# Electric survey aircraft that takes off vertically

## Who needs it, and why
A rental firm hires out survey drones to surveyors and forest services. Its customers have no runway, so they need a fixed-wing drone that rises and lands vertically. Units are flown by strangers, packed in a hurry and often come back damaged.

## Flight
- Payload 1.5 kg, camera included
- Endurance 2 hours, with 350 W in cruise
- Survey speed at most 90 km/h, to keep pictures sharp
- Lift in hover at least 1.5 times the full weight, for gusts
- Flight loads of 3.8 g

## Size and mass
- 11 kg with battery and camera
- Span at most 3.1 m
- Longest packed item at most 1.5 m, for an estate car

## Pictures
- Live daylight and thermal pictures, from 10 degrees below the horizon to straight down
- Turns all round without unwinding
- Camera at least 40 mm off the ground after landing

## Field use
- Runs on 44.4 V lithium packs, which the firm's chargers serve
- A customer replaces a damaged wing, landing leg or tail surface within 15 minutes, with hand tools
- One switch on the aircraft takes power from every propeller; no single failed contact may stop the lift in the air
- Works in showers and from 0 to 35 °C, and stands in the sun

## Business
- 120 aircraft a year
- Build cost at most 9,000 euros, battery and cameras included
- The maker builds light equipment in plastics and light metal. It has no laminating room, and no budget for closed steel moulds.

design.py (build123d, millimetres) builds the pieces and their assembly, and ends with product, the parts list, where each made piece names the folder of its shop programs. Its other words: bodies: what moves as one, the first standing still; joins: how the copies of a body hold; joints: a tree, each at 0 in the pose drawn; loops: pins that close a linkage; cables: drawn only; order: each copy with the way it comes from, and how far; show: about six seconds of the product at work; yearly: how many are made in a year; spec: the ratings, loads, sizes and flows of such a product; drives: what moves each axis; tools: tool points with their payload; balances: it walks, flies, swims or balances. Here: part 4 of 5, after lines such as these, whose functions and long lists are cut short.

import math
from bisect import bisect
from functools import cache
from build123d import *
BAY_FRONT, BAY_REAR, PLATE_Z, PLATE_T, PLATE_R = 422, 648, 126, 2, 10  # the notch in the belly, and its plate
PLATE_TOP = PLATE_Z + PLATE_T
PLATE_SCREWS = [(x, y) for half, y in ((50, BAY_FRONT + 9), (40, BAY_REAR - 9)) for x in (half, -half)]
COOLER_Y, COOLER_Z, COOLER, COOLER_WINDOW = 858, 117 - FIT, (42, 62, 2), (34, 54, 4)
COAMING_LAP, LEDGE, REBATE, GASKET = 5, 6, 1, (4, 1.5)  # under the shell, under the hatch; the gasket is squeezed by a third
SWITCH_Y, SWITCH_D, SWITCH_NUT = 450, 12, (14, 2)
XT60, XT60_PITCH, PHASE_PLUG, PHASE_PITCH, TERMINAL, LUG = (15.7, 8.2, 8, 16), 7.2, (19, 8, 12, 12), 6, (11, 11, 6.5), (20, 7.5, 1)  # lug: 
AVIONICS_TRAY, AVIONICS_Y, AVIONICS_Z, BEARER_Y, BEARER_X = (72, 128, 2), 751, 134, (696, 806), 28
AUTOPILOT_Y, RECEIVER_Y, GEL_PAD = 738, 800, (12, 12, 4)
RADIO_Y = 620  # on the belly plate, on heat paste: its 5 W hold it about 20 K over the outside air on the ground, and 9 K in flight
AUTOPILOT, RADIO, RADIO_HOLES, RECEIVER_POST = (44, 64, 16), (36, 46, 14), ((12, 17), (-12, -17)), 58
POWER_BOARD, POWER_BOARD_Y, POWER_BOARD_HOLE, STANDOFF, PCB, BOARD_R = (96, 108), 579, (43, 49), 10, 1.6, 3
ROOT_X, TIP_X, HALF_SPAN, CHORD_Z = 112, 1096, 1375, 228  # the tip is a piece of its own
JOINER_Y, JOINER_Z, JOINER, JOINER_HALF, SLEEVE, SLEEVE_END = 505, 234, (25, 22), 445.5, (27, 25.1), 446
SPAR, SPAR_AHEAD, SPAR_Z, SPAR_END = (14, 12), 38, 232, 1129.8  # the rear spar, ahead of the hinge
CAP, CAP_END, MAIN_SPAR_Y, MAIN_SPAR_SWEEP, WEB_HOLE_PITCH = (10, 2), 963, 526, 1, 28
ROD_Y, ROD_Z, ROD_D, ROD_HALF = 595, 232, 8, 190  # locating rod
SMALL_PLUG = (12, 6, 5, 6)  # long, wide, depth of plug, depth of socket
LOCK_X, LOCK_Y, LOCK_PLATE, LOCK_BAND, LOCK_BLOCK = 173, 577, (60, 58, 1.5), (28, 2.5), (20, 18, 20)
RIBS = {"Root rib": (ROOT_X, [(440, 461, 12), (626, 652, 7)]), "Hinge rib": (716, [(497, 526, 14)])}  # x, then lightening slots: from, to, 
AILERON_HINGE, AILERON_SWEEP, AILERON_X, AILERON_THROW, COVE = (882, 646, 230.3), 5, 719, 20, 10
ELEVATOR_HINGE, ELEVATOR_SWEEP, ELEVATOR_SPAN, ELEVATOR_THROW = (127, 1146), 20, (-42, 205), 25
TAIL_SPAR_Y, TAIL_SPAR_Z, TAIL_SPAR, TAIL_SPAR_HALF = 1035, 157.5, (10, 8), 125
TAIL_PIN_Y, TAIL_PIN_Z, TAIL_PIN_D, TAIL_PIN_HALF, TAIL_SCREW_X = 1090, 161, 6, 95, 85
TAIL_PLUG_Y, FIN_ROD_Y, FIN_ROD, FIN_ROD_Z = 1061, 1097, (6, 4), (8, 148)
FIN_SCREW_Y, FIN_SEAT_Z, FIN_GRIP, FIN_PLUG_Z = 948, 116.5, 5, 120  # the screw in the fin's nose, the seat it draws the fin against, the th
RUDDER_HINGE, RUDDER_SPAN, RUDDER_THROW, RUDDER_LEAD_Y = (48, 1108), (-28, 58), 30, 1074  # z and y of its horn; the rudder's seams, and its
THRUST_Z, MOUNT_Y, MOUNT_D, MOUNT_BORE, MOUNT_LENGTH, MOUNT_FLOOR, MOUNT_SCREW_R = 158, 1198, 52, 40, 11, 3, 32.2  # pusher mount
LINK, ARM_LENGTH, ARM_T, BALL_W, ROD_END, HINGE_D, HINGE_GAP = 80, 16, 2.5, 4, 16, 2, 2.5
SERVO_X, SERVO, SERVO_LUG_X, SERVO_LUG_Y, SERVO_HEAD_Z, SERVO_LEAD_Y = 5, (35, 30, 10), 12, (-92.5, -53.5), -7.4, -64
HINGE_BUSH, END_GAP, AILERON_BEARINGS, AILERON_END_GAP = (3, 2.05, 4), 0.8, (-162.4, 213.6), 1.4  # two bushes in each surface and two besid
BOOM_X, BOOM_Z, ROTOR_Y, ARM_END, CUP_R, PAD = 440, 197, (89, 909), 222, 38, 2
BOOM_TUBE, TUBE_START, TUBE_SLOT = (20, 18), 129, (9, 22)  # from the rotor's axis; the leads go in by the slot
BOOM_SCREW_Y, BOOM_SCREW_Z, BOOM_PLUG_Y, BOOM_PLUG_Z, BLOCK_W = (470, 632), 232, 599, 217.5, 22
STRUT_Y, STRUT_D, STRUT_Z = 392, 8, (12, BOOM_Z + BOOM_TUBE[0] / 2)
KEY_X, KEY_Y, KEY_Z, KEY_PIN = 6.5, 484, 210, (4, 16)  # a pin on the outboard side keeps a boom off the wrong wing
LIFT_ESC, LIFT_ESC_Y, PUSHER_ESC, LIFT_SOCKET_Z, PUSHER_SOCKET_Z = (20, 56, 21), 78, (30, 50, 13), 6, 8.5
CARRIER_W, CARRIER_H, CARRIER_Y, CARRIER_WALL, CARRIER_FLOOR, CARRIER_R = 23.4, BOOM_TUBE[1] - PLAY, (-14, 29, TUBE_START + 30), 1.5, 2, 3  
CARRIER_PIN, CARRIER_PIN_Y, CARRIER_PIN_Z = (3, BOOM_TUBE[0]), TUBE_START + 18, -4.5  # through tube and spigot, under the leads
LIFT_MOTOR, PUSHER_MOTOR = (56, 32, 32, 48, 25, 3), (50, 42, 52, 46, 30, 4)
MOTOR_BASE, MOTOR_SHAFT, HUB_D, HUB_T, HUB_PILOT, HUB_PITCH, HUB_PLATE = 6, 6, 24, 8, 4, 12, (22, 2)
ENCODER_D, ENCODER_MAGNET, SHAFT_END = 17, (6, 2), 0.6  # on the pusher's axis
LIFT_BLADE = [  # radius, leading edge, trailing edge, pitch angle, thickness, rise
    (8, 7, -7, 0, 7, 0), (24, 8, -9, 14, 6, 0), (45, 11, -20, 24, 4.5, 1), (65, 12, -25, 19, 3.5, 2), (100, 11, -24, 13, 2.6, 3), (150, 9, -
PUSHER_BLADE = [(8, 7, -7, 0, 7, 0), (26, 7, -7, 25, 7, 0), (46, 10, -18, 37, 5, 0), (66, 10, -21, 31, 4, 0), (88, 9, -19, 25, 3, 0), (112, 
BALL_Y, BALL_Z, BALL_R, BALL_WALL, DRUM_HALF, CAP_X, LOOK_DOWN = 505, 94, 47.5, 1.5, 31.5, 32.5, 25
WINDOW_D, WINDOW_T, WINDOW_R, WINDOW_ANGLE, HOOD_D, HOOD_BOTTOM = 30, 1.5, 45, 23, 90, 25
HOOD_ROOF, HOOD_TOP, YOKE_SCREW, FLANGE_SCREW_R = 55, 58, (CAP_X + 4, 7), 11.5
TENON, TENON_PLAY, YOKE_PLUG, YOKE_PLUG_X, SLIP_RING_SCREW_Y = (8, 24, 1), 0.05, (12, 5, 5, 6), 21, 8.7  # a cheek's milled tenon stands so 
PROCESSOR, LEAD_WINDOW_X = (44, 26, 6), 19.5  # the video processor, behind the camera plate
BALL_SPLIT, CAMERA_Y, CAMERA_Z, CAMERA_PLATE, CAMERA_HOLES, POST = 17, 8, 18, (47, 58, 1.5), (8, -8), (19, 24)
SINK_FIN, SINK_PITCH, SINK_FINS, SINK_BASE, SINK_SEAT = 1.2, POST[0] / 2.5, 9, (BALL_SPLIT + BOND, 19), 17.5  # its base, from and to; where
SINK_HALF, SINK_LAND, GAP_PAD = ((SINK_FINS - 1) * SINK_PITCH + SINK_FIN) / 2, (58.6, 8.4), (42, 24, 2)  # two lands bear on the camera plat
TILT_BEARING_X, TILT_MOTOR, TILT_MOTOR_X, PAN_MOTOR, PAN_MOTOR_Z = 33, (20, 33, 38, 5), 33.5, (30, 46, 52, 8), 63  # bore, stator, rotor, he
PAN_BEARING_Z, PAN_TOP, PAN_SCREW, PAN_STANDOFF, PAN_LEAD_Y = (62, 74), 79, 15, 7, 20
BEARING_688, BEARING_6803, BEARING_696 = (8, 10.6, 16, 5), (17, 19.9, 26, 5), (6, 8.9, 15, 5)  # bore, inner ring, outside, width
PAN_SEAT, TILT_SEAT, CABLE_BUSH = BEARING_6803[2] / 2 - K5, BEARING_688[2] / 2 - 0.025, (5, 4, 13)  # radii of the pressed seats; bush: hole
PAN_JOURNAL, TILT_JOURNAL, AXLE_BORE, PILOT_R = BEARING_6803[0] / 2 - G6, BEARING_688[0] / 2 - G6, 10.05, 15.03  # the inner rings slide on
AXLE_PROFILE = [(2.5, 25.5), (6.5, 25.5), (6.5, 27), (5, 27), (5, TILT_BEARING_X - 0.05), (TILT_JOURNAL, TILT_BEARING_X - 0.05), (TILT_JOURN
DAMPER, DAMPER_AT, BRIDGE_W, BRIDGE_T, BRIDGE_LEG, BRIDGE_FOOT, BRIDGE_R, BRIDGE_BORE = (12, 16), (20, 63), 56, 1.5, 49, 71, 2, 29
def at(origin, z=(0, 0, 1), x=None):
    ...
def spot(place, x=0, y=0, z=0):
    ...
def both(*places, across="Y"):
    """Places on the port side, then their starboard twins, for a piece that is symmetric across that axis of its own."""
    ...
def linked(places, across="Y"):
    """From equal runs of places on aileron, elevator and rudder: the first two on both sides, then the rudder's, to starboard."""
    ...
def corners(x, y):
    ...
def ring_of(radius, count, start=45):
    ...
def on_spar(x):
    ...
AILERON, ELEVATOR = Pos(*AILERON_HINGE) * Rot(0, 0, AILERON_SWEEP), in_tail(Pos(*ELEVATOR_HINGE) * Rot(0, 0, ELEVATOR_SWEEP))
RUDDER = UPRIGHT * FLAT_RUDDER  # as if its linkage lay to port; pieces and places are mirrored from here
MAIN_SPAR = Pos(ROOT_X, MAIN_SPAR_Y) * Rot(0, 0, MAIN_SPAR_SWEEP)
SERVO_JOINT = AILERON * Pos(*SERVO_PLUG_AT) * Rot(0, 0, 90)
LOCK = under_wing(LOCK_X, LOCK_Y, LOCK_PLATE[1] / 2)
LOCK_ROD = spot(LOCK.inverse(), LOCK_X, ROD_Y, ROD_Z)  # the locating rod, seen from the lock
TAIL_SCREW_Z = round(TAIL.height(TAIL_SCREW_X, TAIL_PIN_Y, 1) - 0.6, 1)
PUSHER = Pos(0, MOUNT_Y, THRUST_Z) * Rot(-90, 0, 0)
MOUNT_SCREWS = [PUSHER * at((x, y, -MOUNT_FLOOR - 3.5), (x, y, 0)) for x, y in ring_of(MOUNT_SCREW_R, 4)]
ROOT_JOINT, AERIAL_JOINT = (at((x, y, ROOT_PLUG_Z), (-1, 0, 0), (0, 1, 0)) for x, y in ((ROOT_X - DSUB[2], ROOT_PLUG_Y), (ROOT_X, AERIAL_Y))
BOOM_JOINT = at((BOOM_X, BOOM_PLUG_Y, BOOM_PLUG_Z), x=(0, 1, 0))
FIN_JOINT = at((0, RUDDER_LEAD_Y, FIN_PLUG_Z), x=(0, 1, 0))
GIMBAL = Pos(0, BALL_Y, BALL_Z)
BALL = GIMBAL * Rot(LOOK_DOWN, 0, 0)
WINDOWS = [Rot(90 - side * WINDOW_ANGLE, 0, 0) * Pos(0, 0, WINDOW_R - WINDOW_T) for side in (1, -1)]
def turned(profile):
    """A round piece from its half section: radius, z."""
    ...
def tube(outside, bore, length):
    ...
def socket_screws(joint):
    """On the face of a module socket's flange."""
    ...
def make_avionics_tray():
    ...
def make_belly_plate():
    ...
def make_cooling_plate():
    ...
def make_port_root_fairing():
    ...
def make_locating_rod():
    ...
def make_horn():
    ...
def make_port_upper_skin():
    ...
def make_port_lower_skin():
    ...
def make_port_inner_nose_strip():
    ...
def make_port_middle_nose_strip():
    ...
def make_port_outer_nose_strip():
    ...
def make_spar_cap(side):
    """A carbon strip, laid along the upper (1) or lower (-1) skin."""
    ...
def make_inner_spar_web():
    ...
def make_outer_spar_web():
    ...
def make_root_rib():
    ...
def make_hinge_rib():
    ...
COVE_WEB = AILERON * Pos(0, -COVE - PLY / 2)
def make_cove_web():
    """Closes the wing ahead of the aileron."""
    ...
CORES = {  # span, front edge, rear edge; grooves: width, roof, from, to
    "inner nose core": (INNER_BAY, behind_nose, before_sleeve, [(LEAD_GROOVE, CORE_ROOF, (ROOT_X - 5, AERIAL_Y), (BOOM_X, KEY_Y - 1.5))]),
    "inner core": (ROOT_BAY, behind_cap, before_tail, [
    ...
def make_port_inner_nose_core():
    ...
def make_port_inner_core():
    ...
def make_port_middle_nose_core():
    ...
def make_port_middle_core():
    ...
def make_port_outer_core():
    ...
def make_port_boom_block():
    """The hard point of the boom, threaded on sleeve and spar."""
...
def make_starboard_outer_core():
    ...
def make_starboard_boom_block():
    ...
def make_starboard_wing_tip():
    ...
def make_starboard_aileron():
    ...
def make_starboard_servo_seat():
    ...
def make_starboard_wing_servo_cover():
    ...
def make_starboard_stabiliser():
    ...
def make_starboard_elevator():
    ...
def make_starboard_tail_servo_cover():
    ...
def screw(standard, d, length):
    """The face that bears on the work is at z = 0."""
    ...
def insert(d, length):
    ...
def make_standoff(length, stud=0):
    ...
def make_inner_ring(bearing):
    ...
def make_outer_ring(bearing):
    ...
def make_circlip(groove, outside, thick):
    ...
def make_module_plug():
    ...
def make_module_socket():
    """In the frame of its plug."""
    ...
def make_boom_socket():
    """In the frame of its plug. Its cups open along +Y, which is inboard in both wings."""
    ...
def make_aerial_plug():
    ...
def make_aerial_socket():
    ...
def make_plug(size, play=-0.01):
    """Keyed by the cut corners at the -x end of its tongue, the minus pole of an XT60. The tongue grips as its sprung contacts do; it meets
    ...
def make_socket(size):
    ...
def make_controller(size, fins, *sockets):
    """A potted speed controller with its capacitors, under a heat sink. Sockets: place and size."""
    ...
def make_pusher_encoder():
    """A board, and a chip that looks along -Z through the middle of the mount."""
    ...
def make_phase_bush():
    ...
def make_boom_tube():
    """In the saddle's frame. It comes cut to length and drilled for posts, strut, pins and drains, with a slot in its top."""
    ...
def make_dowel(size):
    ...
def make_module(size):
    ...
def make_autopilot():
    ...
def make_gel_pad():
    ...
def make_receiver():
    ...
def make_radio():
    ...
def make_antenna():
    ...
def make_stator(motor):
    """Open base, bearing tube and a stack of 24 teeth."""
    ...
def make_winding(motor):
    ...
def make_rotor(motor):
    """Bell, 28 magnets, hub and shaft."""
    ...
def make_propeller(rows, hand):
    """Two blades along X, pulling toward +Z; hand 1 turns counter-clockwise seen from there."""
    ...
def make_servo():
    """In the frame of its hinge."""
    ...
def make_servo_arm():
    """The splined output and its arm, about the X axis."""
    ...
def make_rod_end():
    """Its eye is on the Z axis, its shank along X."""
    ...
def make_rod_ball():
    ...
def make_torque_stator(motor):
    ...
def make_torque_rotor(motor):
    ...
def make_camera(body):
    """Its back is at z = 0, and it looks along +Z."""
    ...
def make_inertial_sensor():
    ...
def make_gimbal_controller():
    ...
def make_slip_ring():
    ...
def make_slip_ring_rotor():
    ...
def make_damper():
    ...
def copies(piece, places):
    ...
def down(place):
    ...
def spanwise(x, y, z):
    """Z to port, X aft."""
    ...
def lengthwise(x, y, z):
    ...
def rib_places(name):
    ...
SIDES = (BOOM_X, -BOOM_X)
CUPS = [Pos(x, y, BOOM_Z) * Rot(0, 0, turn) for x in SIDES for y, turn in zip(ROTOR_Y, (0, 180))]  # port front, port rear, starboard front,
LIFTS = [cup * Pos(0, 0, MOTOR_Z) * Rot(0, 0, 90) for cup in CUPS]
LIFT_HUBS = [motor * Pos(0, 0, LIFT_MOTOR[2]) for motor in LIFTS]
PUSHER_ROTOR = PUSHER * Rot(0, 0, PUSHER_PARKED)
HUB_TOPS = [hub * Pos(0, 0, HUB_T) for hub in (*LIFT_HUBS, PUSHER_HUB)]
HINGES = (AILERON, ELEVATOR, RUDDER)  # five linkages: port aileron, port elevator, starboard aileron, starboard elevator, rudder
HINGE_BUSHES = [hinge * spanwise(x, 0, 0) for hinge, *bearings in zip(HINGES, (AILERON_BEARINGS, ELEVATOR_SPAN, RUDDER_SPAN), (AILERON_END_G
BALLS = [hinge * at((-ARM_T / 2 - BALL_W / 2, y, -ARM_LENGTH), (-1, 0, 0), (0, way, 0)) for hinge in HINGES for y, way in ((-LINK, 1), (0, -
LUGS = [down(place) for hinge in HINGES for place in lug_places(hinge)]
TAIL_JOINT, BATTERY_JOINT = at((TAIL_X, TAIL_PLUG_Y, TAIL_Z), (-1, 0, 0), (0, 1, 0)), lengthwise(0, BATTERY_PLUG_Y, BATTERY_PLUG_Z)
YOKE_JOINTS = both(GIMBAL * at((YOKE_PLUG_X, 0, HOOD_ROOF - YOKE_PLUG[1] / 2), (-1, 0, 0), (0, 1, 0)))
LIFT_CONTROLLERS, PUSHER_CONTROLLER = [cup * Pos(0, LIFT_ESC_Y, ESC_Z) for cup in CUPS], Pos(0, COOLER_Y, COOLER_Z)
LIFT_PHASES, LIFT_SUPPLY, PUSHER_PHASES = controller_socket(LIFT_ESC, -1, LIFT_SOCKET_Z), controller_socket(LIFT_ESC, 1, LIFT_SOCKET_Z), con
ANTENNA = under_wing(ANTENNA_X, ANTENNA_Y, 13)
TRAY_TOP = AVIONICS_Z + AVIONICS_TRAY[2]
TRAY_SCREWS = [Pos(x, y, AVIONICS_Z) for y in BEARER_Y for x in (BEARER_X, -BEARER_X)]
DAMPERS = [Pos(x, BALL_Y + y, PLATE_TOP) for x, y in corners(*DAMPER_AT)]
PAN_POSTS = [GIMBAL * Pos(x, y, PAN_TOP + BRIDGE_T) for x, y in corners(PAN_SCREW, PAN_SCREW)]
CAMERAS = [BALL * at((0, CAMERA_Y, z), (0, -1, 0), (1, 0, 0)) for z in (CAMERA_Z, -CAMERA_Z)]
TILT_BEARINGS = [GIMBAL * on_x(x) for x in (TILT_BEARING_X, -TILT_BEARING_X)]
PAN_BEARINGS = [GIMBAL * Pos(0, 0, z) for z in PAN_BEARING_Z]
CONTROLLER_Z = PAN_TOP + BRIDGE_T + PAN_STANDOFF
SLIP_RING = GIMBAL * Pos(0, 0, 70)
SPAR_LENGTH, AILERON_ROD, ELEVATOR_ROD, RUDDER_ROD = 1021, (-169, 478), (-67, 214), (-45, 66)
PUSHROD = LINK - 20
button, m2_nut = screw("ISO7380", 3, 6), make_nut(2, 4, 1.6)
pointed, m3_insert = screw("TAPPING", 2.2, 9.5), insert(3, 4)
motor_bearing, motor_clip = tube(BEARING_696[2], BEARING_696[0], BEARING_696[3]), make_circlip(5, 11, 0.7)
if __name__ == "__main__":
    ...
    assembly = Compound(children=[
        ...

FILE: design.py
        Pos(0, 0, AVIONICS_Z) * make_avionics_tray(),  # Avionics tray-1
        *copies(button, [place * Pos(0, 0, AVIONICS_TRAY[2]) for place in TRAY_SCREWS]),  # Tray screw
        *copies(make_gel_pad(), [Pos(x, AUTOPILOT_Y + y, TRAY_TOP) for x, y in corners(15, 24)]),  # Gel pad
        Pos(0, AUTOPILOT_Y, TRAY_TOP + GEL_PAD[2]) * make_autopilot(),  # Autopilot-1
        Pos(0, RECEIVER_Y, TRAY_TOP) * make_receiver(),  # Satellite receiver-1
        down(Pos(0, RECEIVER_Y, AVIONICS_Z)) * button,  # Avionics screw-1
        Pos(0, COOLER_Y, COOLER_Z) * make_cooling_plate(),  # Cooling plate-1
        PUSHER_CONTROLLER * make_controller(PUSHER_ESC, 1.5, (PUSHER_PHASES, PHASE_PLUG)),  # Pusher controller-1
        Location() * make_port_root_fairing(),  # Port root fairing-1
        Location() * make_starboard_root_fairing(),  # Starboard root fairing-1
        spanwise(-ROOT_X, JOINER_Y, JOINER_Z) * tube(*SLEEVE, 2 * ROOT_X),  # Centre sleeve-1
        spanwise(-JOINER_HALF, JOINER_Y, JOINER_Z) * tube(*JOINER, 2 * JOINER_HALF),  # Joiner-1
        Pos(0, ROD_Y, ROD_Z) * Rot(LOCK.orientation.X, 0, 0) * make_locating_rod(),  # Locating rod-1
        *copies(make_module_socket(), both(ROOT_JOINT, across="X")),  # Module socket
        *copies(make_boom_socket(), both(BOOM_JOINT, across="X")),  # Boom socket
        *copies(screw("TAPPING", 2.2, 6.5), both(*map(down, socket_screws(ROOT_JOINT) + socket_screws(BOOM_JOINT)))),  # Socket screw
        *copies(make_module_plug(), both(ROOT_JOINT, BOOM_JOINT, across="X")),  # Module plug
        *copies(make_aerial_socket(), both(AERIAL_JOINT)),  # Aerial socket
        *copies(make_aerial_plug(), both(AERIAL_JOINT)),  # Aerial plug

        Location() * make_port_upper_skin(),  # Port upper skin-1
        Location() * make_port_lower_skin(),  # Port lower skin-1
        Location() * make_starboard_upper_skin(),  # Starboard upper skin-1
        Location() * make_starboard_lower_skin(),  # Starboard lower skin-1
        *copies(tube(*SPAR, SPAR_LENGTH), both(at(on_spar(SPAR_END), on_spar(0) - on_spar(1)))),  # Spar
        *copies(tube(*SLEEVE, SLEEVE_END - ROOT_X), both(spanwise(ROOT_X, JOINER_Y, JOINER_Z))),  # Wing sleeve
        *copies(make_root_rib(), rib_places("Root rib")),  # Root rib
        *copies(make_hinge_rib(), rib_places("Hinge rib")),  # Hinge rib
        *copies(make_cove_web(), both(COVE_WEB)),  # Cove web
        *copies(make_spar_cap(1), both(MAIN_SPAR)),  # Upper spar cap
        *copies(make_spar_cap(-1), both(MAIN_SPAR)),  # Lower spar cap
        *copies(make_inner_spar_web(), both(MAIN_SPAR)),  # Inner spar web
        *copies(make_outer_spar_web(), both(MAIN_SPAR)),  # Outer spar web
        Location() * make_port_inner_nose_core(),  # Port inner nose core-1
        Location() * make_port_inner_core(),  # Port inner core-1
        Location() * make_port_middle_nose_core(),  # Port middle nose core-1
        Location() * make_port_middle_core(),  # Port middle core-1
        Location() * make_port_outer_core(),  # Port outer core-1
        Location() * make_starboard_inner_nose_core(),  # Starboard inner nose core-1
        Location() * make_starboard_inner_core(),  # Starboard inner core-1
        Location() * make_starboard_middle_nose_core(),  # Starboard middle nose core-1
        Location() * make_starboard_middle_core(),  # Starboard middle core-1
        Location() * make_starboard_outer_core(),  # Starboard outer core-1
        Location() * make_port_inner_nose_strip(),  # Port inner nose strip-1
        Location() * make_port_middle_nose_strip(),  # Port middle nose strip-1
        Location() * make_port_outer_nose_strip(),  # Port outer nose strip-1
        Location() * make_starboard_inner_nose_strip(),  # Starboard inner nose strip-1
        Location() * make_starboard_middle_nose_strip(),  # Starboard middle nose strip-1
        Location() * make_starboard_outer_nose_strip(),  # Starboard outer nose strip-1
        Location() * make_port_boom_block(),  # Port boom block-1
        Location() * make_starboard_boom_block(),  # Starboard boom block-1
        Location() * make_port_wing_tip(),  # Port wing tip-1
        Location() * make_starboard_wing_tip(),  # Starboard wing tip-1
        Location() * make_port_aileron(),  # Port aileron-1
        Location() * make_starboard_aileron(),  # Starboard aileron-1
        *copies(tube(HINGE_D, 0, AILERON_ROD[1] - AILERON_ROD[0]), both(AILERON * spanwise(AILERON_ROD[0], 0, 0))),  # Aileron hinge rod
        Location() * make_port_servo_seat(),  # Port servo seat-1
        Location() * make_starboard_servo_seat(),  # Starboard servo seat-1
        Location() * make_port_wing_servo_cover(),  # Port wing servo cover-1
        Location() * make_starboard_wing_servo_cover(),  # Starboard wing servo cover-1
        *copies(make_wing_lock(), both(LOCK, across="X")),  # Wing lock
        *copies(screw("ISO10642", 4, 20), both(down(LOCK * Pos(0, LOCK_ROD.Y, -LOCK_PLATE[2] - LOCK_BAND[1])))),  # Lock screw
        *copies(make_antenna(), both(ANTENNA, across="X")),  # Antenna

        *copies(make_servo(), linked(HINGES, "Z")),  # Servo
        *copies(make_socket(SMALL_PLUG), both(SERVO_JOINT)),  # Servo socket
        *copies(make_plug(SMALL_PLUG), both(SERVO_JOINT)),  # Servo plug
        *copies(make_servo_arm(), linked([hinge * Pos(0, -LINK) for hinge in HINGES])),  # Servo arm
        *copies(insert(2, 3), linked([lug * Pos(0, 0, -1) for lug in LUGS])),  # Servo insert
        *copies(screw("ISO10642", 2, 12), linked([lug * Pos(0, 0, -SERVO_HEAD_Z) for lug in LUGS])),  # Servo screw
        *copies(make_horn(), linked(HINGES, "X")),  # Horn
        *copies(tube(*HINGE_BUSH), linked(HINGE_BUSHES)),  # Hinge bush
        *copies(make_rod_end(), linked(BALLS[::2])),  # Servo rod end
        *copies(make_rod_ball(), linked(BALLS[::2])),  # Servo ball
        *copies(make_rod_end(), linked(BALLS[1::2])),  # Horn rod end
        *copies(make_rod_ball(), linked(BALLS[1::2])),  # Horn ball
        *copies(screw("ISO4762", 2, 8), linked([ball * Pos(0, 0, BALL_W / 2) for ball in BALLS])),  # Link screw
        *copies(m2_nut, linked([down(ball * Pos(0, 0, -BALL_W / 2 - ARM_T)) for ball in BALLS])),  # Link nut
        *copies(turned([(0, 0), (1, 0), (1, -PUSHROD), (0, -PUSHROD)]), linked([ball * spanwise((LINK + PUSHROD) / 2, 0, 0) for ball in BALLS[::2]])),  # Pushrod
        *copies(m2_nut, linked([ball * spanwise(ROD_END, 0, 0) for ball in BALLS])),  # Pushrod nut

        Location() * make_tail_cone(),  # Tail cone-1
        Location() * make_fin(),  # Fin-1
        Location() * make_fin_pad(),  # Fin pad-1
        Location() * make_rudder(),  # Rudder-1
        Location() * make_rudder_servo_cover(),  # Rudder servo cover-1
        RUDDER * spanwise(RUDDER_ROD[0], 0, 0) * tube(HINGE_D, 0, RUDDER_ROD[1] - RUDDER_ROD[0]),  # Rudder hinge rod-1
        Pos(0, FIN_ROD_Y, FIN_ROD_Z[0]) * tube(*FIN_ROD, FIN_ROD_Z[1] - FIN_ROD_Z[0]),  # Fin rod-1
        down(Pos(0, FIN_SCREW_Y, FIN_SEAT_Z)) * m3_insert,  # Fin insert-1
        down(Pos(0, FIN_SCREW_Y, FIN_SEAT_Z - FIN_GRIP)) * screw("ISO4762", 3, 10),  # Fin screw-1
        spanwise(-TAIL_SPAR_HALF, TAIL_SPAR_Y, TAIL_SPAR_Z) * tube(*TAIL_SPAR, 2 * TAIL_SPAR_HALF),  # Tail spar-1
        Pos(0, TAIL_PIN_Y, TAIL_PIN_Z) * make_tail_pin(),  # Tail pin-1
        *copies(screw("ISO10642", 3, 12), both(Pos(TAIL_SCREW_X, TAIL_PIN_Y, TAIL_SCREW_Z))),  # Tail screw
        Location() * make_port_stabiliser(),  # Port stabiliser-1
        Location() * make_starboard_stabiliser(),  # Starboard stabiliser-1
        Location() * make_port_elevator(),  # Port elevator-1
        Location() * make_starboard_elevator(),  # Starboard elevator-1
        *copies(tube(HINGE_D, 0, ELEVATOR_ROD[1] - ELEVATOR_ROD[0]), both(ELEVATOR * spanwise(ELEVATOR_ROD[0], 0, 0))),  # Elevator hinge rod
        Location() * make_port_tail_servo_cover(),  # Port tail servo cover-1
        Location() * make_starboard_tail_servo_cover(),  # Starboard tail servo cover-1
        *copies(make_socket(SMALL_PLUG), both(TAIL_JOINT) + [FIN_JOINT]),  # Tail socket
        *copies(make_plug(SMALL_PLUG, 0.02), both(TAIL_JOINT) + [FIN_JOINT]),  # Tail plug

        *copies(make_saddle(), [Pos(x, 0, 0) for x in SIDES]),  # Saddle
        *copies(make_rotor_arm(), CUPS),  # Rotor arm
        *copies(make_cup_cap(), CUPS),  # Cup cap
        *copies(make_leg(), [Pos(x, 0, 0) for x in SIDES]),  # Leg
        *copies(tube(STRUT_D, 0, STRUT_Z[1] - STRUT_Z[0]), [Pos(x, STRUT_Y, STRUT_Z[0]) for x in SIDES]),  # Leg strut
        *copies(make_leg_pad(), [Pos(x, 0, 0) for x in SIDES]),  # Leg pad
        *copies(make_boom_tube(), [Pos(x, 0, 0) for x in SIDES]),  # Boom tube
        *copies(make_boom_post(), [Pos(x, y, BOOM_Z - BOOM_TUBE[0] / 2) for x in SIDES for y in BOOM_SCREW_Y]),  # Boom post
        *copies(make_boom_bush(), [Pos(x, y, BOOM_SCREW_Z) for x in SIDES for y in BOOM_SCREW_Y]),  # Boom bush
        *copies(screw("ISO4762", 5, 25), [Pos(x, y, BOOM_SCREW_Z) for x in SIDES for y in BOOM_SCREW_Y]),  # Boom screw
        *copies(make_dowel(KEY_PIN), both(Pos(BOOM_X + KEY_X, KEY_Y, KEY_Z))),  # Key pin
        *copies(make_controller(LIFT_ESC, 7, (LIFT_PHASES, PHASE_PLUG), (LIFT_SUPPLY, XT60)), LIFT_CONTROLLERS),  # Lift controller
        *copies(make_motor_carrier(), CUPS),  # Motor carrier
        *copies(make_dowel(CARRIER_PIN), [cup * spanwise(-CARRIER_PIN[1] / 2, CARRIER_PIN_Y, CARRIER_PIN_Z) for cup in CUPS]),  # Carrier pin
        *copies(screw("ISO4762", 3, 10), [down(cup * Pos(x, y, -CARRIER_H / 2)) for cup in CUPS for x, y in ring_of(LIFT_MOTOR[4] / 2, 4)]),  # Motor screw
        *copies(make_stator(LIFT_MOTOR), LIFTS),  # Lift stator
        *copies(make_winding(LIFT_MOTOR), LIFTS),  # Lift winding
        *copies(motor_bearing, [motor * Pos(0, 0, z) for motor in LIFTS for z in (2, LIFT_MOTOR[1] - 13)]),  # Lift bearing
        *copies(make_rotor(LIFT_MOTOR), LIFTS),  # Lift rotor
        *copies(motor_clip, [motor * Pos(0, 0, 1.25) for motor in LIFTS]),  # Lift circlip
        *copies(make_propeller(LIFT_BLADE, -1), LIFT_HUBS[::3]),  # Clockwise propeller
        *copies(make_propeller(LIFT_BLADE, 1), LIFT_HUBS[1:3]),  # Anticlockwise propeller
        *copies(make_hub_plate(), HUB_TOPS),  # Hub plate
        *copies(screw("ISO7380", 3, 16), [top * Pos(x, 0, HUB_PLATE[1]) for top in HUB_TOPS for x in (HUB_PITCH / 2, -HUB_PITCH / 2)]),  # Hub screw

        PUSHER * make_pusher_mount(),  # Pusher mount-1
        PUSHER * Pos(MOUNT_WINDOW_R, 0, -MOUNT_FLOOR) * make_phase_bush(),  # Phase bush-1
        *copies(screw("ISO10642", 3, 12), MOUNT_SCREWS),  # Mount screw
        *copies(screw("ISO4762", 4, 8), [down(PUSHER * Pos(x, y, -MOUNT_FLOOR)) for x, y in ring_of(PUSHER_MOTOR[4] / 2, 4)]),  # Pusher screw
        PUSHER * make_stator(PUSHER_MOTOR),  # Pusher stator-1
        PUSHER * make_winding(PUSHER_MOTOR),  # Pusher winding-1
        *copies(motor_bearing, [PUSHER * Pos(0, 0, z) for z in (2, PUSHER_MOTOR[1] - 13)]),  # Pusher bearing
        PUSHER_ROTOR * make_rotor(PUSHER_MOTOR),  # Pusher rotor-1
        PUSHER_ROTOR * Pos(0, 0, 1.25) * motor_clip,  # Pusher circlip-1
        down(PUSHER_ROTOR * Pos(0, 0, SHAFT_END)) * tube(ENCODER_MAGNET[0], 0, ENCODER_MAGNET[1]),  # Encoder magnet-1
        down(PUSHER * Pos(0, 0, -MOUNT_FLOOR)) * make_pusher_encoder(),  # Pusher encoder-1
        down(HUB_TOPS[-1]) * make_propeller(PUSHER_BLADE, 1),  # Pusher propeller-1

        Pos(0, 0, PLATE_Z) * make_belly_plate(),  # Belly plate-1
        *copies(m3_insert, [down(Pos(x, y, PLATE_TOP)) for x, y in PLATE_SCREWS]),  # Plate insert
        *copies(button, [down(Pos(x, y, PLATE_Z)) for x, y in PLATE_SCREWS]),  # Plate screw
        Pos(0, RADIO_Y, PLATE_TOP) * make_radio(),  # Radio-1
        *copies(button, [down(Pos(x, RADIO_Y + y, PLATE_Z)) for x, y in RADIO_HOLES]),  # Radio screw
        *copies(make_damper(), DAMPERS),  # Damper
        *copies(button, [down(place * Pos(0, 0, -PLATE_T)) for place in DAMPERS] + [place * Pos(0, 0, DAMPER[1] + BRIDGE_T) for place in DAMPERS]),  # Damper screw
        GIMBAL * make_gimbal_bridge(),  # Gimbal bridge-1
        GIMBAL * make_pan_base(),  # Pan base-1
        *copies(make_standoff(PAN_STANDOFF, 6), PAN_POSTS),  # Gimbal standoff
        GIMBAL * Pos(0, 0, CONTROLLER_Z) * make_gimbal_controller(),  # Gimbal controller-1
        *copies(button, [place * Pos(0, 0, PAN_STANDOFF + PCB) for place in PAN_POSTS]),  # Controller screw
        SLIP_RING * make_slip_ring(),  # Slip ring-1
        SLIP_RING * make_slip_ring_rotor(),  # Slip ring rotor-1
        SLIP_RING * Pos(0, 0, -11.5) * tube(6.2, 4.4, 7),  # Slip ring sleeve-1
        *copies(screw("ISO4762", 2, 5), [SLIP_RING * Pos(0, y, 21) for y in (SLIP_RING_SCREW_Y, -SLIP_RING_SCREW_Y)]),  # Slip ring screw
        *copies(make_socket(YOKE_PLUG), YOKE_JOINTS),  # Yoke socket
        *copies(make_plug(YOKE_PLUG), YOKE_JOINTS),  # Yoke plug
        *copies(make_outer_ring(BEARING_6803), PAN_BEARINGS),  # Pan outer ring
        *copies(make_inner_ring(BEARING_6803), PAN_BEARINGS),  # Pan inner ring
        PAN_BEARINGS[0] * Pos(0, 0, BEARING_6803[3]) * make_pan_spacer(),  # Pan spacer-1
        GIMBAL * Pos(0, 0, PAN_MOTOR_Z) * make_torque_stator(PAN_MOTOR),  # Pan stator-1
        GIMBAL * Pos(0, 0, PAN_MOTOR_Z) * make_torque_rotor(PAN_MOTOR),  # Pan rotor-1
        GIMBAL * make_pan_shaft(),  # Pan shaft-1
        GIMBAL * Pos(0, 0, PAN_TOP + 0.05) * make_circlip(16.2, 20, 1),  # Pan circlip-1
        GIMBAL * Pos(0, 0, PAN_TOP + 3) * tube(23, 2 * PAN_JOURNAL + 0.05, 2.5),  # Pan encoder ring-1
        GIMBAL * make_pan_hood(),  # Pan hood-1
        *copies(screw("ISO4762", 2.5, 6), [down(GIMBAL * Pos(x, y, HOOD_ROOF)) for x, y in ring_of(FLANGE_SCREW_R, 3, 90)]),  # Flange screw
        *copies(make_yoke_cheek(), [GIMBAL, GIMBAL * Rot(0, 0, 180)]),  # Yoke cheek
        *copies(pointed, [GIMBAL * Pos(x, y, HOOD_TOP) for x, y in corners(*YOKE_SCREW)]),  # Yoke screw
        *copies(make_outer_ring(BEARING_688), TILT_BEARINGS),  # Tilt outer ring
        *copies(make_inner_ring(BEARING_688), TILT_BEARINGS),  # Tilt inner ring
        GIMBAL * on_x(TILT_MOTOR_X) * make_torque_stator(TILT_MOTOR),  # Tilt stator-1
        GIMBAL * on_x(TILT_MOTOR_X) * make_torque_rotor(TILT_MOTOR),  # Tilt rotor-1
        GIMBAL * on_x(-DRUM_HALF) * tube(27, 21.5, 2),  # Tilt encoder ring-1
        GIMBAL * on_x(-DRUM_HALF - 3) * tube(30, TILT_MOTOR[0] + 0.1, PCB),  # Tilt encoder-1
        *copies(make_tilt_axle(), [GIMBAL * Rot(0, turn, 0) for turn in (90, -90)]),  # Tilt axle
        *copies(tube(CABLE_BUSH[0] + 0.2, *CABLE_BUSH[1:]), [GIMBAL * on_x(-AXLE_PROFILE[0][1]), GIMBAL * Pos(0, PAN_LEAD_Y, PAN_BEARING_Z[1])]),  # Cable bush
        BALL * make_camera_ball(),  # Camera ball-1
        BALL * make_ball_cover(),  # Ball cover-1
        BALL * WINDOWS[0] * tube(WINDOW_D, 0, WINDOW_T),  # Thermal window-1
        BALL * WINDOWS[1] * tube(WINDOW_D, 0, WINDOW_T),  # Daylight window-1
        BALL * Pos(0, CAMERA_Y, 0) * make_camera_plate(),  # Camera plate-1
        CAMERAS[0] * make_camera((21, 26)),  # Thermal camera-1
        CAMERAS[1] * make_camera((24, 22)),  # Daylight camera-1
        *copies(screw("ISO4762", 2, 5), [down(camera * Pos(x, 0, -CAMERA_PLATE[2])) for camera in CAMERAS for x in CAMERA_HOLES]),  # Camera screw
        BALL * down(lengthwise(0, CAMERA_Y, 0)) * make_inertial_sensor(),  # Inertial sensor-1
        BALL * lengthwise(0, CAMERA_Y + CAMERA_PLATE[2], 0) * make_module(PROCESSOR),  # Video processor-1
        BALL * lengthwise(0, CAMERA_Y + CAMERA_PLATE[2] + PROCESSOR[2], 0) * make_module(GAP_PAD),  # Gap pad-1
        *copies(screw("TAPPING", 2.2, 16), [BALL * place * Pos(0, 0, SINK_SEAT - CAMERA_Y) for place in post_places()]),  # Ball screw
    ])

# ---------------------------------------------------------------- the product
GREY, WHITE, BLACK = "#808c98 paint", "#f0f0ee paint", "#1c1d1f paint"
HANDS = ("Port", "Starboard")


def made(material, finish, *names):
    return {name: {"folder": name.lower().replace(" ", "_"), "material": material, "finish": finish} for name in names}


def pair(*names):
    return [f"{hand} {name}" for name in names for hand in HANDS]


def standard(kind, *names, **more):
    return {name: {"bought": kind, **more} for name in names}


def unit(kind, grams, finish, *threads, **more):
    return {"bought": kind, "grams": grams, "finish": finish, **({"threads": list(threads)} if threads else {}), **more}


def tapped(d, start, end, male=False):
    return {"male": male, "d": d, "pitch": {2: 0.4, 3: 0.5, 4: 0.7, 5: 0.8, 12: 0.75}[d], "from": list(start), "to": list(end)}


def carbon(size, length):
    outside, bore = size
    name = f"carbon fibre tube {outside} x {bore} x {length}" if bore else f"carbon fibre rod {outside} x {length}"
    return unit(name, round(1.55e-3 * math.pi / 4 * (outside**2 - bore**2) * length, 1), "#202124 plastic", material="carbon fibre")


def motor_parts(name, kind, motor, grams):
    base = [tapped(motor[5], (x, y, 0), (x, y, MOTOR_BASE)) for x, y in ring_of(motor[4] / 2, 4)]
    hub = [tapped(3, (x, 0, motor[2]), (x, 0, motor[2] - 7)) for x in (HUB_PITCH / 2, -HUB_PITCH / 2)]
    return {f"{name} stator": unit(kind, grams[0], "blackened steel", *base), f"{name} winding": unit(kind, grams[1], "copper"), f"{name} bearing": unit(kind, 4, "steel"),
            f"{name} rotor": unit(kind, grams[2], "#2a2b2e paint", *hub), f"{name} circlip": unit(kind, 0.3, "blackened steel")}


SERVO_KIND = "digital wing servo 30 x 10 x 35, 7.4 V 1.5 A, steel gears 300:1, ball-raced output, magnetic sensor, O-ring"
ROD_END_KIND, SLIP_RING_KIND = "ball link M2", "capsule slip ring 12.4 mm, 18 wires, 2 A, two pairs for 100 Mbit Ethernet"
PAN_KIND, TILT_KIND = "frameless gimbal torque motor 52 x 8, 12 V 1 A", "frameless gimbal torque motor 38 x 5, 12 V 0.7 A"
BATTERY_KIND = "lithium-ion battery pack 12S 44.4 V 22 Ah, 110 A continuous, 220 A for 10 s, with 200 A fuse, protection board, thermistor and webbing handle"
DSUB_KIND, CAP_KIND = "combination D-sub 7W2, 2 power contacts 70 A + 5 signal 7 A", f"pultruded carbon strip {CAP[0]} x {CAP[1]} x {CAP_END - ROOT_X}"
WEBS, NOSE_STRIPS = ("Inner spar web", "Outer spar web"), ("inner nose strip", "middle nose strip", "outer nose strip")
SEAM_RAILS = pair("nose rail", "front rail", "middle rail", "rear rail")
CAMERA_THREADS, ROD_END_THREAD = [tapped(2, (x, 0, 0), (x, 0, 4.5)) for x in CAMERA_HOLES], tapped(2, (ROD_END, 0, 0), (ROD_END / 2, 0, 0))
pieces = {
    **made("ASA", GREY, "Lower shell", "Upper shell", *pair("upper skin", "lower skin")),
    **made("PA12", GREY, "Front hatch", "Rear hatch", "Main frame", "Rear frame", "Tail cone", "Fin", "Rudder", "Rudder servo cover", "Saddle", "Rotor arm", "Cup cap", "Leg",
           *pair("root fairing", "wing tip", "aileron", "wing servo cover", "stabiliser", "elevator", "tail servo cover")),
    **made("PA12", "#9a9da1 plastic", "Nose frame", "Nose collar", "Front coaming", "Rear coaming", "Battery stop", "Front bearer", "Rear bearer", *SEAM_RAILS, *pair("boom block", "servo seat", *NOSE_STRIPS)),
    **made("PA12", WHITE, "Camera ball", "Yoke cheek"), **made("aluminium 6061-T6", WHITE, "Ball cover"), **made("PA12", BLACK, "Pan hood"),
    **made("plywood", "plywood", "Keel", "Deck", "Battery tray", "Tray rail", "Cove web", *WEBS, *RIBS),
    **made("foam", "#e9e6dc plastic", *pair(*CORES)),
    **made("phenolic laminate", "#3a3f36 plastic", "Avionics tray"),
    **made("rubber EPDM", "#77818b rubber", "Fin pad", "Leg pad"),
    **made("aluminium 6061-T6", BLACK, "Belly plate", "Hub plate"),
    **made("aluminium 6061-T6", "aluminium", "Cooling plate", "Wing lock", "Motor carrier", "Pusher mount", "Camera plate", "Locating rod", "Tail pin", "Pan base", "Pan shaft", "Pan spacer", "Tilt axle"),
    **made("aluminium 6061-T6", GREY, "Nose bush", "Horn"), **made("aluminium 5052-H32", "aluminium", "Gimbal bridge"),
    **made("aluminium 7075-T6", GREY, "Boom post"), **made("aluminium 7075-T6", "aluminium", "Boom bush"), **made("FR4", "green plastic", "Power board", "Airspeed board"),

    "Joiner": carbon(JOINER, 2 * JOINER_HALF), "Centre sleeve": carbon(SLEEVE, 2 * ROOT_X), "Wing sleeve": carbon(SLEEVE, SLEEVE_END - ROOT_X), "Spar": carbon(SPAR, SPAR_LENGTH),
    "Boom tube": unit(f"square carbon fibre tube {BOOM_TUBE[0]} x {BOOM_TUBE[1]} x {ROTOR_Y[1] - ROTOR_Y[0] - 2 * TUBE_START}, cut and drilled", 65, "#202124 plastic", material="carbon fibre"),
    **{f"{side} spar cap": unit(f"{CAP_KIND}, {side.lower()}", 26.4, "#202124 plastic", material="carbon fibre") for side in ("Upper", "Lower")},
    "Tail spar": carbon(TAIL_SPAR, 2 * TAIL_SPAR_HALF), "Fin rod": carbon(FIN_ROD, FIN_ROD_Z[1] - FIN_ROD_Z[0]), "Leg strut": carbon((STRUT_D, 0), STRUT_Z[1] - STRUT_Z[0]),
    "Aileron hinge rod": carbon((HINGE_D, 0), AILERON_ROD[1] - AILERON_ROD[0]), "Elevator hinge rod": carbon((HINGE_D, 0), ELEVATOR_ROD[1] - ELEVATOR_ROD[0]),
    "Rudder hinge rod": carbon((HINGE_D, 0), RUDDER_ROD[1] - RUDDER_ROD[0]), "Hinge bush": unit("plain bush 2 x 3 x 4, bore 2.05", 0.1, "brass"),
    **motor_parts("Lift", "outrunner motor 5612, 24 slots 28 poles, 260 rpm/V, 44.4 V 750 W, 1500 W for 30 s, open base, two 696 bearings", LIFT_MOTOR, (90, 45, 72)),
    **motor_parts("Pusher", "outrunner motor 5022, 24 slots 28 poles, 260 rpm/V, 44.4 V 1000 W, open base, two 696 bearings", PUSHER_MOTOR, (115, 60, 87)),
    "Clockwise propeller": unit("carbon propeller 15.5 x 5.4 in, clockwise", 26, "#202124 plastic"),
    "Anticlockwise propeller": unit("carbon propeller 15.5 x 5.4 in, anticlockwise", 26, "#202124 plastic"),
    "Pusher propeller": unit("carbon pusher propeller 11 x 10 in", 20, "#202124 plastic"),
    "Lift controller": unit("narrow brushless speed controller 12S 60 A, potted, with capacitors and heat sink, sensorless, electric brake", 45, "#30343a paint"),
    "Pusher controller": unit("brushless speed controller 12S 60 A, potted, with encoder input and position hold for propeller parking", 48, "#30343a paint"),
    "Pusher encoder": unit("on-axis magnetic encoder board, absolute, 12 bit, 5 V", 1.5, "green plastic"), "Encoder magnet": unit("disc magnet 6 x 2, magnetised across", 0.4, "steel"),
    "Motor plug": unit("keyed three-pole motor plug, 3.5 mm contacts, 60 A", 4, "#e0b400 plastic"),
    "Power plug": unit("connector XT60, cable half, 60 A, 100 A peak", 3.5, "#e0b400 plastic"), "Power outlet": unit("connector XT60, board half, 60 A, 100 A peak", 3.5, "#e0b400 plastic"),
    "Battery terminal": unit("solder-in screw terminal M5, nine pins, 85 A, 180 A for 10 s", 4, "brass", tapped(5, (0, 0, TERMINAL[2]), (0, 0, 0.6))), "Battery lug": unit("ring lug M5 for 10 mm2", 3, "copper"),
    "Servo": unit(SERVO_KIND, 27, "#8c2230 paint"), "Servo arm": unit(SERVO_KIND, 2, BLACK, tapped(2, (-ARM_T / 2, 0, -ARM_LENGTH), (ARM_T / 2, 0, -ARM_LENGTH))),
    "Servo rod end": unit(ROD_END_KIND + ", black", 0.3, "black plastic", ROD_END_THREAD), "Servo ball": unit(ROD_END_KIND + ", black", 0.2, "brass"),
    "Horn rod end": unit(ROD_END_KIND + ", grey", 0.3, "#808c98 plastic", ROD_END_THREAD), "Horn ball": unit(ROD_END_KIND + ", grey", 0.2, "brass"),
    "Battery": unit(BATTERY_KIND, 3995, "#2c3e5c plastic"), "Battery handle": unit(BATTERY_KIND, 5, "black plastic", material="fabric"),
    "Battery strap": unit("hook-and-loop strap with buckle 20 x 560", 11, "#c2441c plastic", material="fabric"),
    "Battery socket": unit("anti-spark connector QS8-S, pin half, 110 A, 300 A peak", 22, "black plastic"), "Battery plug": unit("anti-spark connector QS8-S, battery half, 110 A, 300 A peak", 20, "black plastic"),
    "Module socket": unit(DSUB_KIND + ", socket", 12, "steel"), "Module plug": unit(DSUB_KIND + ", plug", 11, "steel"),
    "Boom socket": unit(DSUB_KIND + ", socket with right-angle solder cups", 13, "steel"),
    "Aerial socket": unit("blind-mate coaxial socket SMP, with catcher's mitt", 1, "brass"), "Aerial plug": unit("blind-mate coaxial plug SMP", 1, "brass"),
    "Yoke socket": unit("micro connector socket, 16 ways, 2 A", 0.4, "white plastic"), "Yoke plug": unit("micro connector plug, 16 ways, 2 A", 0.3, "white plastic"),
    "Pitot": unit("pitot probe 4 x 62, nipple 2.5", 4, "stainless steel"), "Static port": unit("static port, head 8, for a 4 hole, nipple 2.5", 0.3, GREY, material="aluminium 6061-T6"),
    "Static tee": unit("nylon hose tee, three nipples 2.5", 0.3, "white plastic"), "Compass": unit("three-axis compass module, 5 V 0.05 W", 3, "black plastic"),
    "Hatch screw": unit("knurled thumb screw DIN 653 M3 x 10", 2.5, "stainless steel", tapped(3, (0, 0, 0), (0, 0, -10), True)), "Screw keeper": unit("push-on retaining washer for M3, nylon", 0.1, "white plastic"),
    **{f"{end} gasket": unit(f"self-adhesive EPDM foam tape {GASKET[0]} x {GASKET[1]} x {length}", 0.8, "black rubber", material="foam") for end, length in (("Front", 780), ("Rear", 630))},
    "Servo socket": unit("keyed servo connector socket, 3 pins 3 A", 1, "black plastic"), "Servo plug": unit("keyed servo connector plug, 3 pins 3 A", 1, "black plastic"),
    "Tail socket": unit("blind-mate connector socket, 3 pins 3 A", 1, "black plastic"), "Tail plug": unit("blind-mate connector plug, 3 pins 3 A", 1, "black plastic"),
    "Autopilot": unit("autopilot with gyros, accelerometers and barometer, 5 V 2.5 W", 58, "#d9741a paint"),
    "Gel pad": unit("self-adhesive damping gel pad 12 x 12 x 4", 0.6, "#4a7fc0 rubber", material="silicone"),
    "Satellite receiver": unit("RTK satellite receiver with antenna on a post, 5 V 1 W", 52, "#e8e8e4 plastic", tapped(3, (0, 0, 0), (0, 0, 6))),
    "Radio": unit("data and video radio with Ethernet input, 12 V 6 W", 48, "aluminium", *[tapped(3, (x, y, 0), (x, y, 6)) for x, y in RADIO_HOLES]),
    "Antenna": unit("blade antenna 2.4 GHz", 3, "#3a3f45 plastic"),
    "Arming switch": unit("latching push switch 12 mm with guard ring, two poles, gold contacts, sealed, 5 V 0.1 A", 8, "#a82020 plastic", tapped(SWITCH_D, (0, 0, 0), (0, 0, -10), True)),
    "Switch nut": unit("panel nut M12 x 0.75", 1, "brass", tapped(SWITCH_D, (0, 0, 0), (0, 0, SWITCH_NUT[1]))),
    "Standoff": unit("hexagon standoff M3 x 10, female", 0.6, "aluminium", tapped(3, (0, 0, 0), (0, 0, STANDOFF))),
    "Gimbal standoff": unit("hexagon standoff M3 x 7, male and female", 1.5, "brass", tapped(3, (0, 0, PAN_STANDOFF), (0, 0, 1.2)), tapped(3, (0, 0, 0), (0, 0, -6), True)),
    "Damper": unit("rubber mount 12 x 16, M3 female both ends", 3, "black rubber", tapped(3, (0, 0, 0), (0, 0, 5.5)), tapped(3, (0, 0, DAMPER[1]), (0, 0, DAMPER[1] - 5.5))),
    "Gimbal controller": unit("two-axis gimbal controller with motor drivers and pan encoder head, 12 V 3 W", 14, "green plastic",
                              *[tapped(2, (0, y, PCB), (0, y, -1.4)) for y in (SLIP_RING_SCREW_Y, -SLIP_RING_SCREW_Y)]),
    "Video processor": unit("two-channel video encoder and recorder, Ethernet output, 12 V 3 W", 14, "green plastic"),
    "Gap pad": unit("self-adhesive thermal gap pad 42 x 24 x 2, 3 W/mK", 5, "#7f9fc0 rubber", material="silicone"),
    "Phase bush": unit("slit rubber cable bush for a 10 hole, bore 8, 3 long", 0.1, "black rubber", material="rubber"),
    "Slip ring sleeve": unit("rubber sleeve 4.4 x 6.2 x 7", 0.1, "black rubber", material="rubber"),
    "Slip ring": unit(SLIP_RING_KIND, 7, "black plastic"), "Slip ring rotor": unit(SLIP_RING_KIND, 2, "black plastic"),
    "Pan stator": unit(PAN_KIND, 42, "copper"), "Pan rotor": unit(PAN_KIND, 24, "steel"), "Tilt stator": unit(TILT_KIND, 16, "copper"), "Tilt rotor": unit(TILT_KIND, 9, "steel"),
    "Pan encoder ring": unit("magnetic encoder ring 17 x 23", 2, "blackened steel"), "Tilt encoder ring": unit("magnetic encoder ring 21.5 x 27", 2, "blackened steel"),
    "Tilt encoder": unit("magnetic encoder board, 14 bit, 5 V", 2, "green plastic"), "Inertial sensor": unit("inertial sensor board, 5 V", 2, "green plastic"),
    "Pan circlip": unit("retaining ring DIN 471 17", 0.8, "blackened steel"), "Cable bush": unit("rubber cable bush for a 5 hole, bore 4, 13 long", 0.1, "black rubber", material="rubber"),
    "Thermal camera": unit("thermal camera core 640 x 512 with 19 mm lens, 5 V 1 W", 38, "#2a2b2e paint", *CAMERA_THREADS),
    "Daylight camera": unit("daylight camera module 4K with lens, 12 V 3 W", 45, "#2a2b2e paint", *CAMERA_THREADS),
    "Thermal window": unit("germanium window 30 x 1.5", 5.6, "#4c5350 paint", material="glass"), "Daylight window": unit("coated glass window 30 x 1.5", 2.7, "#352d30 paint", material="glass"),
    **standard("BEARING 6803", "Pan inner ring", "Pan outer ring"), **standard("BEARING 688", "Tilt inner ring", "Tilt outer ring"),
    **standard("ISO7380 M3x6", "Board screw", "Tray screw", "Avionics screw", "Controller screw"),
    **standard("ISO7380 M3x6", "Plate screw", "Damper screw", "Radio screw", finish="blackened steel"), **standard("ISO7380 M3x16", "Hub screw", finish="blackened steel"),
    **standard("ISO7380 M3x8", "Deck screw"), **standard("ISO4762 M3x10", "Motor screw", "Fin screw"), **standard("ISO4762 M4x8", "Pusher screw"), **standard("ISO4762 M5x25", "Boom screw"),
    **standard("ISO7380 M5x6", "Terminal screw"), **standard("ISO2338 4x16", "Key pin"), **standard("ISO2338 3x20", "Carrier pin", finish="stainless steel"),
    **standard("ISO4762 M2x8", "Link screw"), **standard("ISO4762 M2x5", "Camera screw", "Slip ring screw"), **standard("ISO4762 M2.5x6", "Flange screw"),
    **standard("ISO10642 M2x12", "Servo screw"), **standard("ISO10642 M3x12", "Tail screw", "Mount screw"), **standard("ISO10642 M4x20", "Lock screw"),
    **standard("TAPPING 2.2x6.5", "Airspeed screw", "Socket screw"), **standard("TAPPING 2.2x9.5", "Yoke screw"), **standard("TAPPING 2.2x16", "Ball screw", finish="stainless steel"),
    **standard(f"ROD M2x{PUSHROD}", "Pushrod"), **standard("ISO4032 M2", "Pushrod nut", "Link nut"),
    **standard("INSERT M3x4", "Hatch insert", "Tray insert", "Plate insert", "Fin insert"), **standard("INSERT M2x3", "Servo insert"),
}


def n(name, *numbers):
    return [f"{name}-{k}" for k in numbers or (1,)]


def each(k, *names):
    """Copy k of each of these pieces."""
    return [f"{name}-{k}" for name in names]


def run_of(name, k, count):
    """The k-th run of so many copies."""
    return n(name, *range(count * (k - 1) + 1, count * k + 1))


def join(how, host, *guests):
    return [[guest, host, how] for guest in guests]


def put(what, way=None, travel=30, **more):
    return {"put": [what] if isinstance(what, str) else what, **({"from": list(way), "travel": travel} if way else {}), **more}


def group(name, *steps):
    return {"group": name, "steps": list(steps)}


def way_of(place, x=0, y=0, z=0):
    return spot(place, x, y, z) - place.position


def hinge(name, on, place, axis, **more):
    return {"name": name, "type": "hinge", "on": on, "moves": name, "at": list(place), "axis": list(axis), **more}


def motor_copies(name, k):
    return each(k, f"{name} stator", f"{name} winding", f"{name} rotor", f"{name} circlip") + run_of(f"{name} bearing", k, 2)


UP, DOWN, FORE, AFT, PORT, STARBOARD = (0, 0, 1), (0, 0, -1), (0, -1, 0), (0, 1, 0), (1, 0, 0), (-1, 0, 0)
ROTORS = ["port front rotor", "port rear rotor", "starboard front rotor", "starboard rear rotor"]
PROPELLERS = ["Clockwise propeller-1", "Anticlockwise propeller-1", "Anticlockwise propeller-2", "Clockwise propeller-2", "Pusher propeller-1"]
SURFACES = ["port aileron", "port elevator", "starboard aileron", "starboard elevator", "rudder"]
bodies, joints, loops, drives, joins, aside = {"airframe": n("Lower shell")}, [], [], [], [], []

# Lift rotors and pusher: direct drives. With a thrust coefficient of 0.075 a rotor lifts 32 N at 7,200 rpm and 0.7 N m, and 54 N at 9,400 rpm and 1.2 N m, which it still reaches on 40 V.
# The pusher clears the ground by 18 mm at any angle, and turns only in the air: for landing its controller holds it level by the encoder, out of long grass
for k, (name, motor, place) in enumerate(zip(ROTORS + ["pusher"], ["Lift"] * 4 + ["Pusher"], LIFTS + [PUSHER]), 1):
    copy = k if motor == "Lift" else 1
    bodies[name] = each(copy, f"{motor} rotor", f"{motor} circlip") + [PROPELLERS[k - 1], f"Hub plate-{k}"] + run_of("Hub screw", k, 2)
    joints.append(hinge(name, "airframe", place.position, way_of(place, z=1)))
    drives.append({"joint": name, "by": each(copy, f"{motor} stator", f"{motor} rotor"), **({"rated": 0.75, "peak": 1.4, "speed": 56400} if motor == "Lift" else {"rated": 0.6, "peak": 0.95, "speed": 60000})})
bodies["pusher"] += n("Encoder magnet")

# The fin only just outweighs legs and fuselage in yaw, so on the wing the autopilot works the rudder against sideslip and yaw rate.
# Ailerons, elevators and rudder: arm, pushrod and horn are a parallelogram, so each surface turns as its servo does.
for k, (name, place) in enumerate(zip(SURFACES, linked(HINGES, "X")), 1):
    throw = {"aileron": AILERON_THROW, "elevator": ELEVATOR_THROW, "rudder": RUDDER_THROW}[name.split()[-1]]
    axis, surface, bushes = way_of(place, x=1), name.capitalize() + "-1", run_of("Hinge bush", k, 4)[1:3]
    outward = axis * (1 if k < 3 else -1)
    link_x = -(ARM_T + BALL_W) / 2 * (1 if k < 3 else -1)
    bodies[name] = [surface, *bushes] + each(k, "Horn", "Horn ball") + each(2 * k, "Link screw", "Link nut")
    bodies[name + " servo"] = each(k, "Servo arm", "Servo ball") + each(2 * k - 1, "Link screw", "Link nut")
    bodies[name + " pushrod"] = each(k, "Pushrod", "Servo rod end", "Horn rod end") + run_of("Pushrod nut", k, 2)
    joints += [hinge(name, "airframe", place.position, axis, range=[-throw, throw]), hinge(name + " servo", "airframe", spot(place, 0, -LINK), axis),
               hinge(name + " pushrod", name + " servo", spot(place, link_x, -LINK, -ARM_LENGTH), axis)]
    loops.append({"between": [name + " pushrod", name], "at": list(spot(place, link_x, 0, -ARM_LENGTH)), "axis": list(axis)})
    drives.append({"joint": name, "by": each(k, "Servo", "Servo arm"), "rated": 0.6, "peak": 1.0, "speed": 400})
    joins += join("glue", surface, f"Horn-{k}", *bushes)
    aside += [group(name, put(surface), put(f"Horn-{k}", way_of(place, z=-1)), put(bushes[0], -outward, 10), put(bushes[1], outward, 10)),
              group(name + " link", put(f"Pushrod-{k}"), put(f"Pushrod nut-{2 * k - 1}", way_of(place, y=-1), 15), put(f"Pushrod nut-{2 * k}", way_of(place, y=1), 15),
                    put(each(k, "Servo rod end", "Servo ball"), way_of(place, y=-1), 15), put(each(k, "Horn rod end", "Horn ball"), way_of(place, y=1), 15))]


def fit_servo(k, cover, inboard, below, *plug):
    return [put(each(k, "Servo", "Servo arm"), below), *plug, put(cover, below), put(run_of("Servo screw", k, 2), below),
            put(f"@{SURFACES[k - 1]} link", inboard, 20), put(run_of("Link screw", k, 2), inboard, 15), put(run_of("Link nut", k, 2), -inboard, 10)]


def fixed_bushes(k):
    return run_of("Hinge bush", k, 4)[::3]
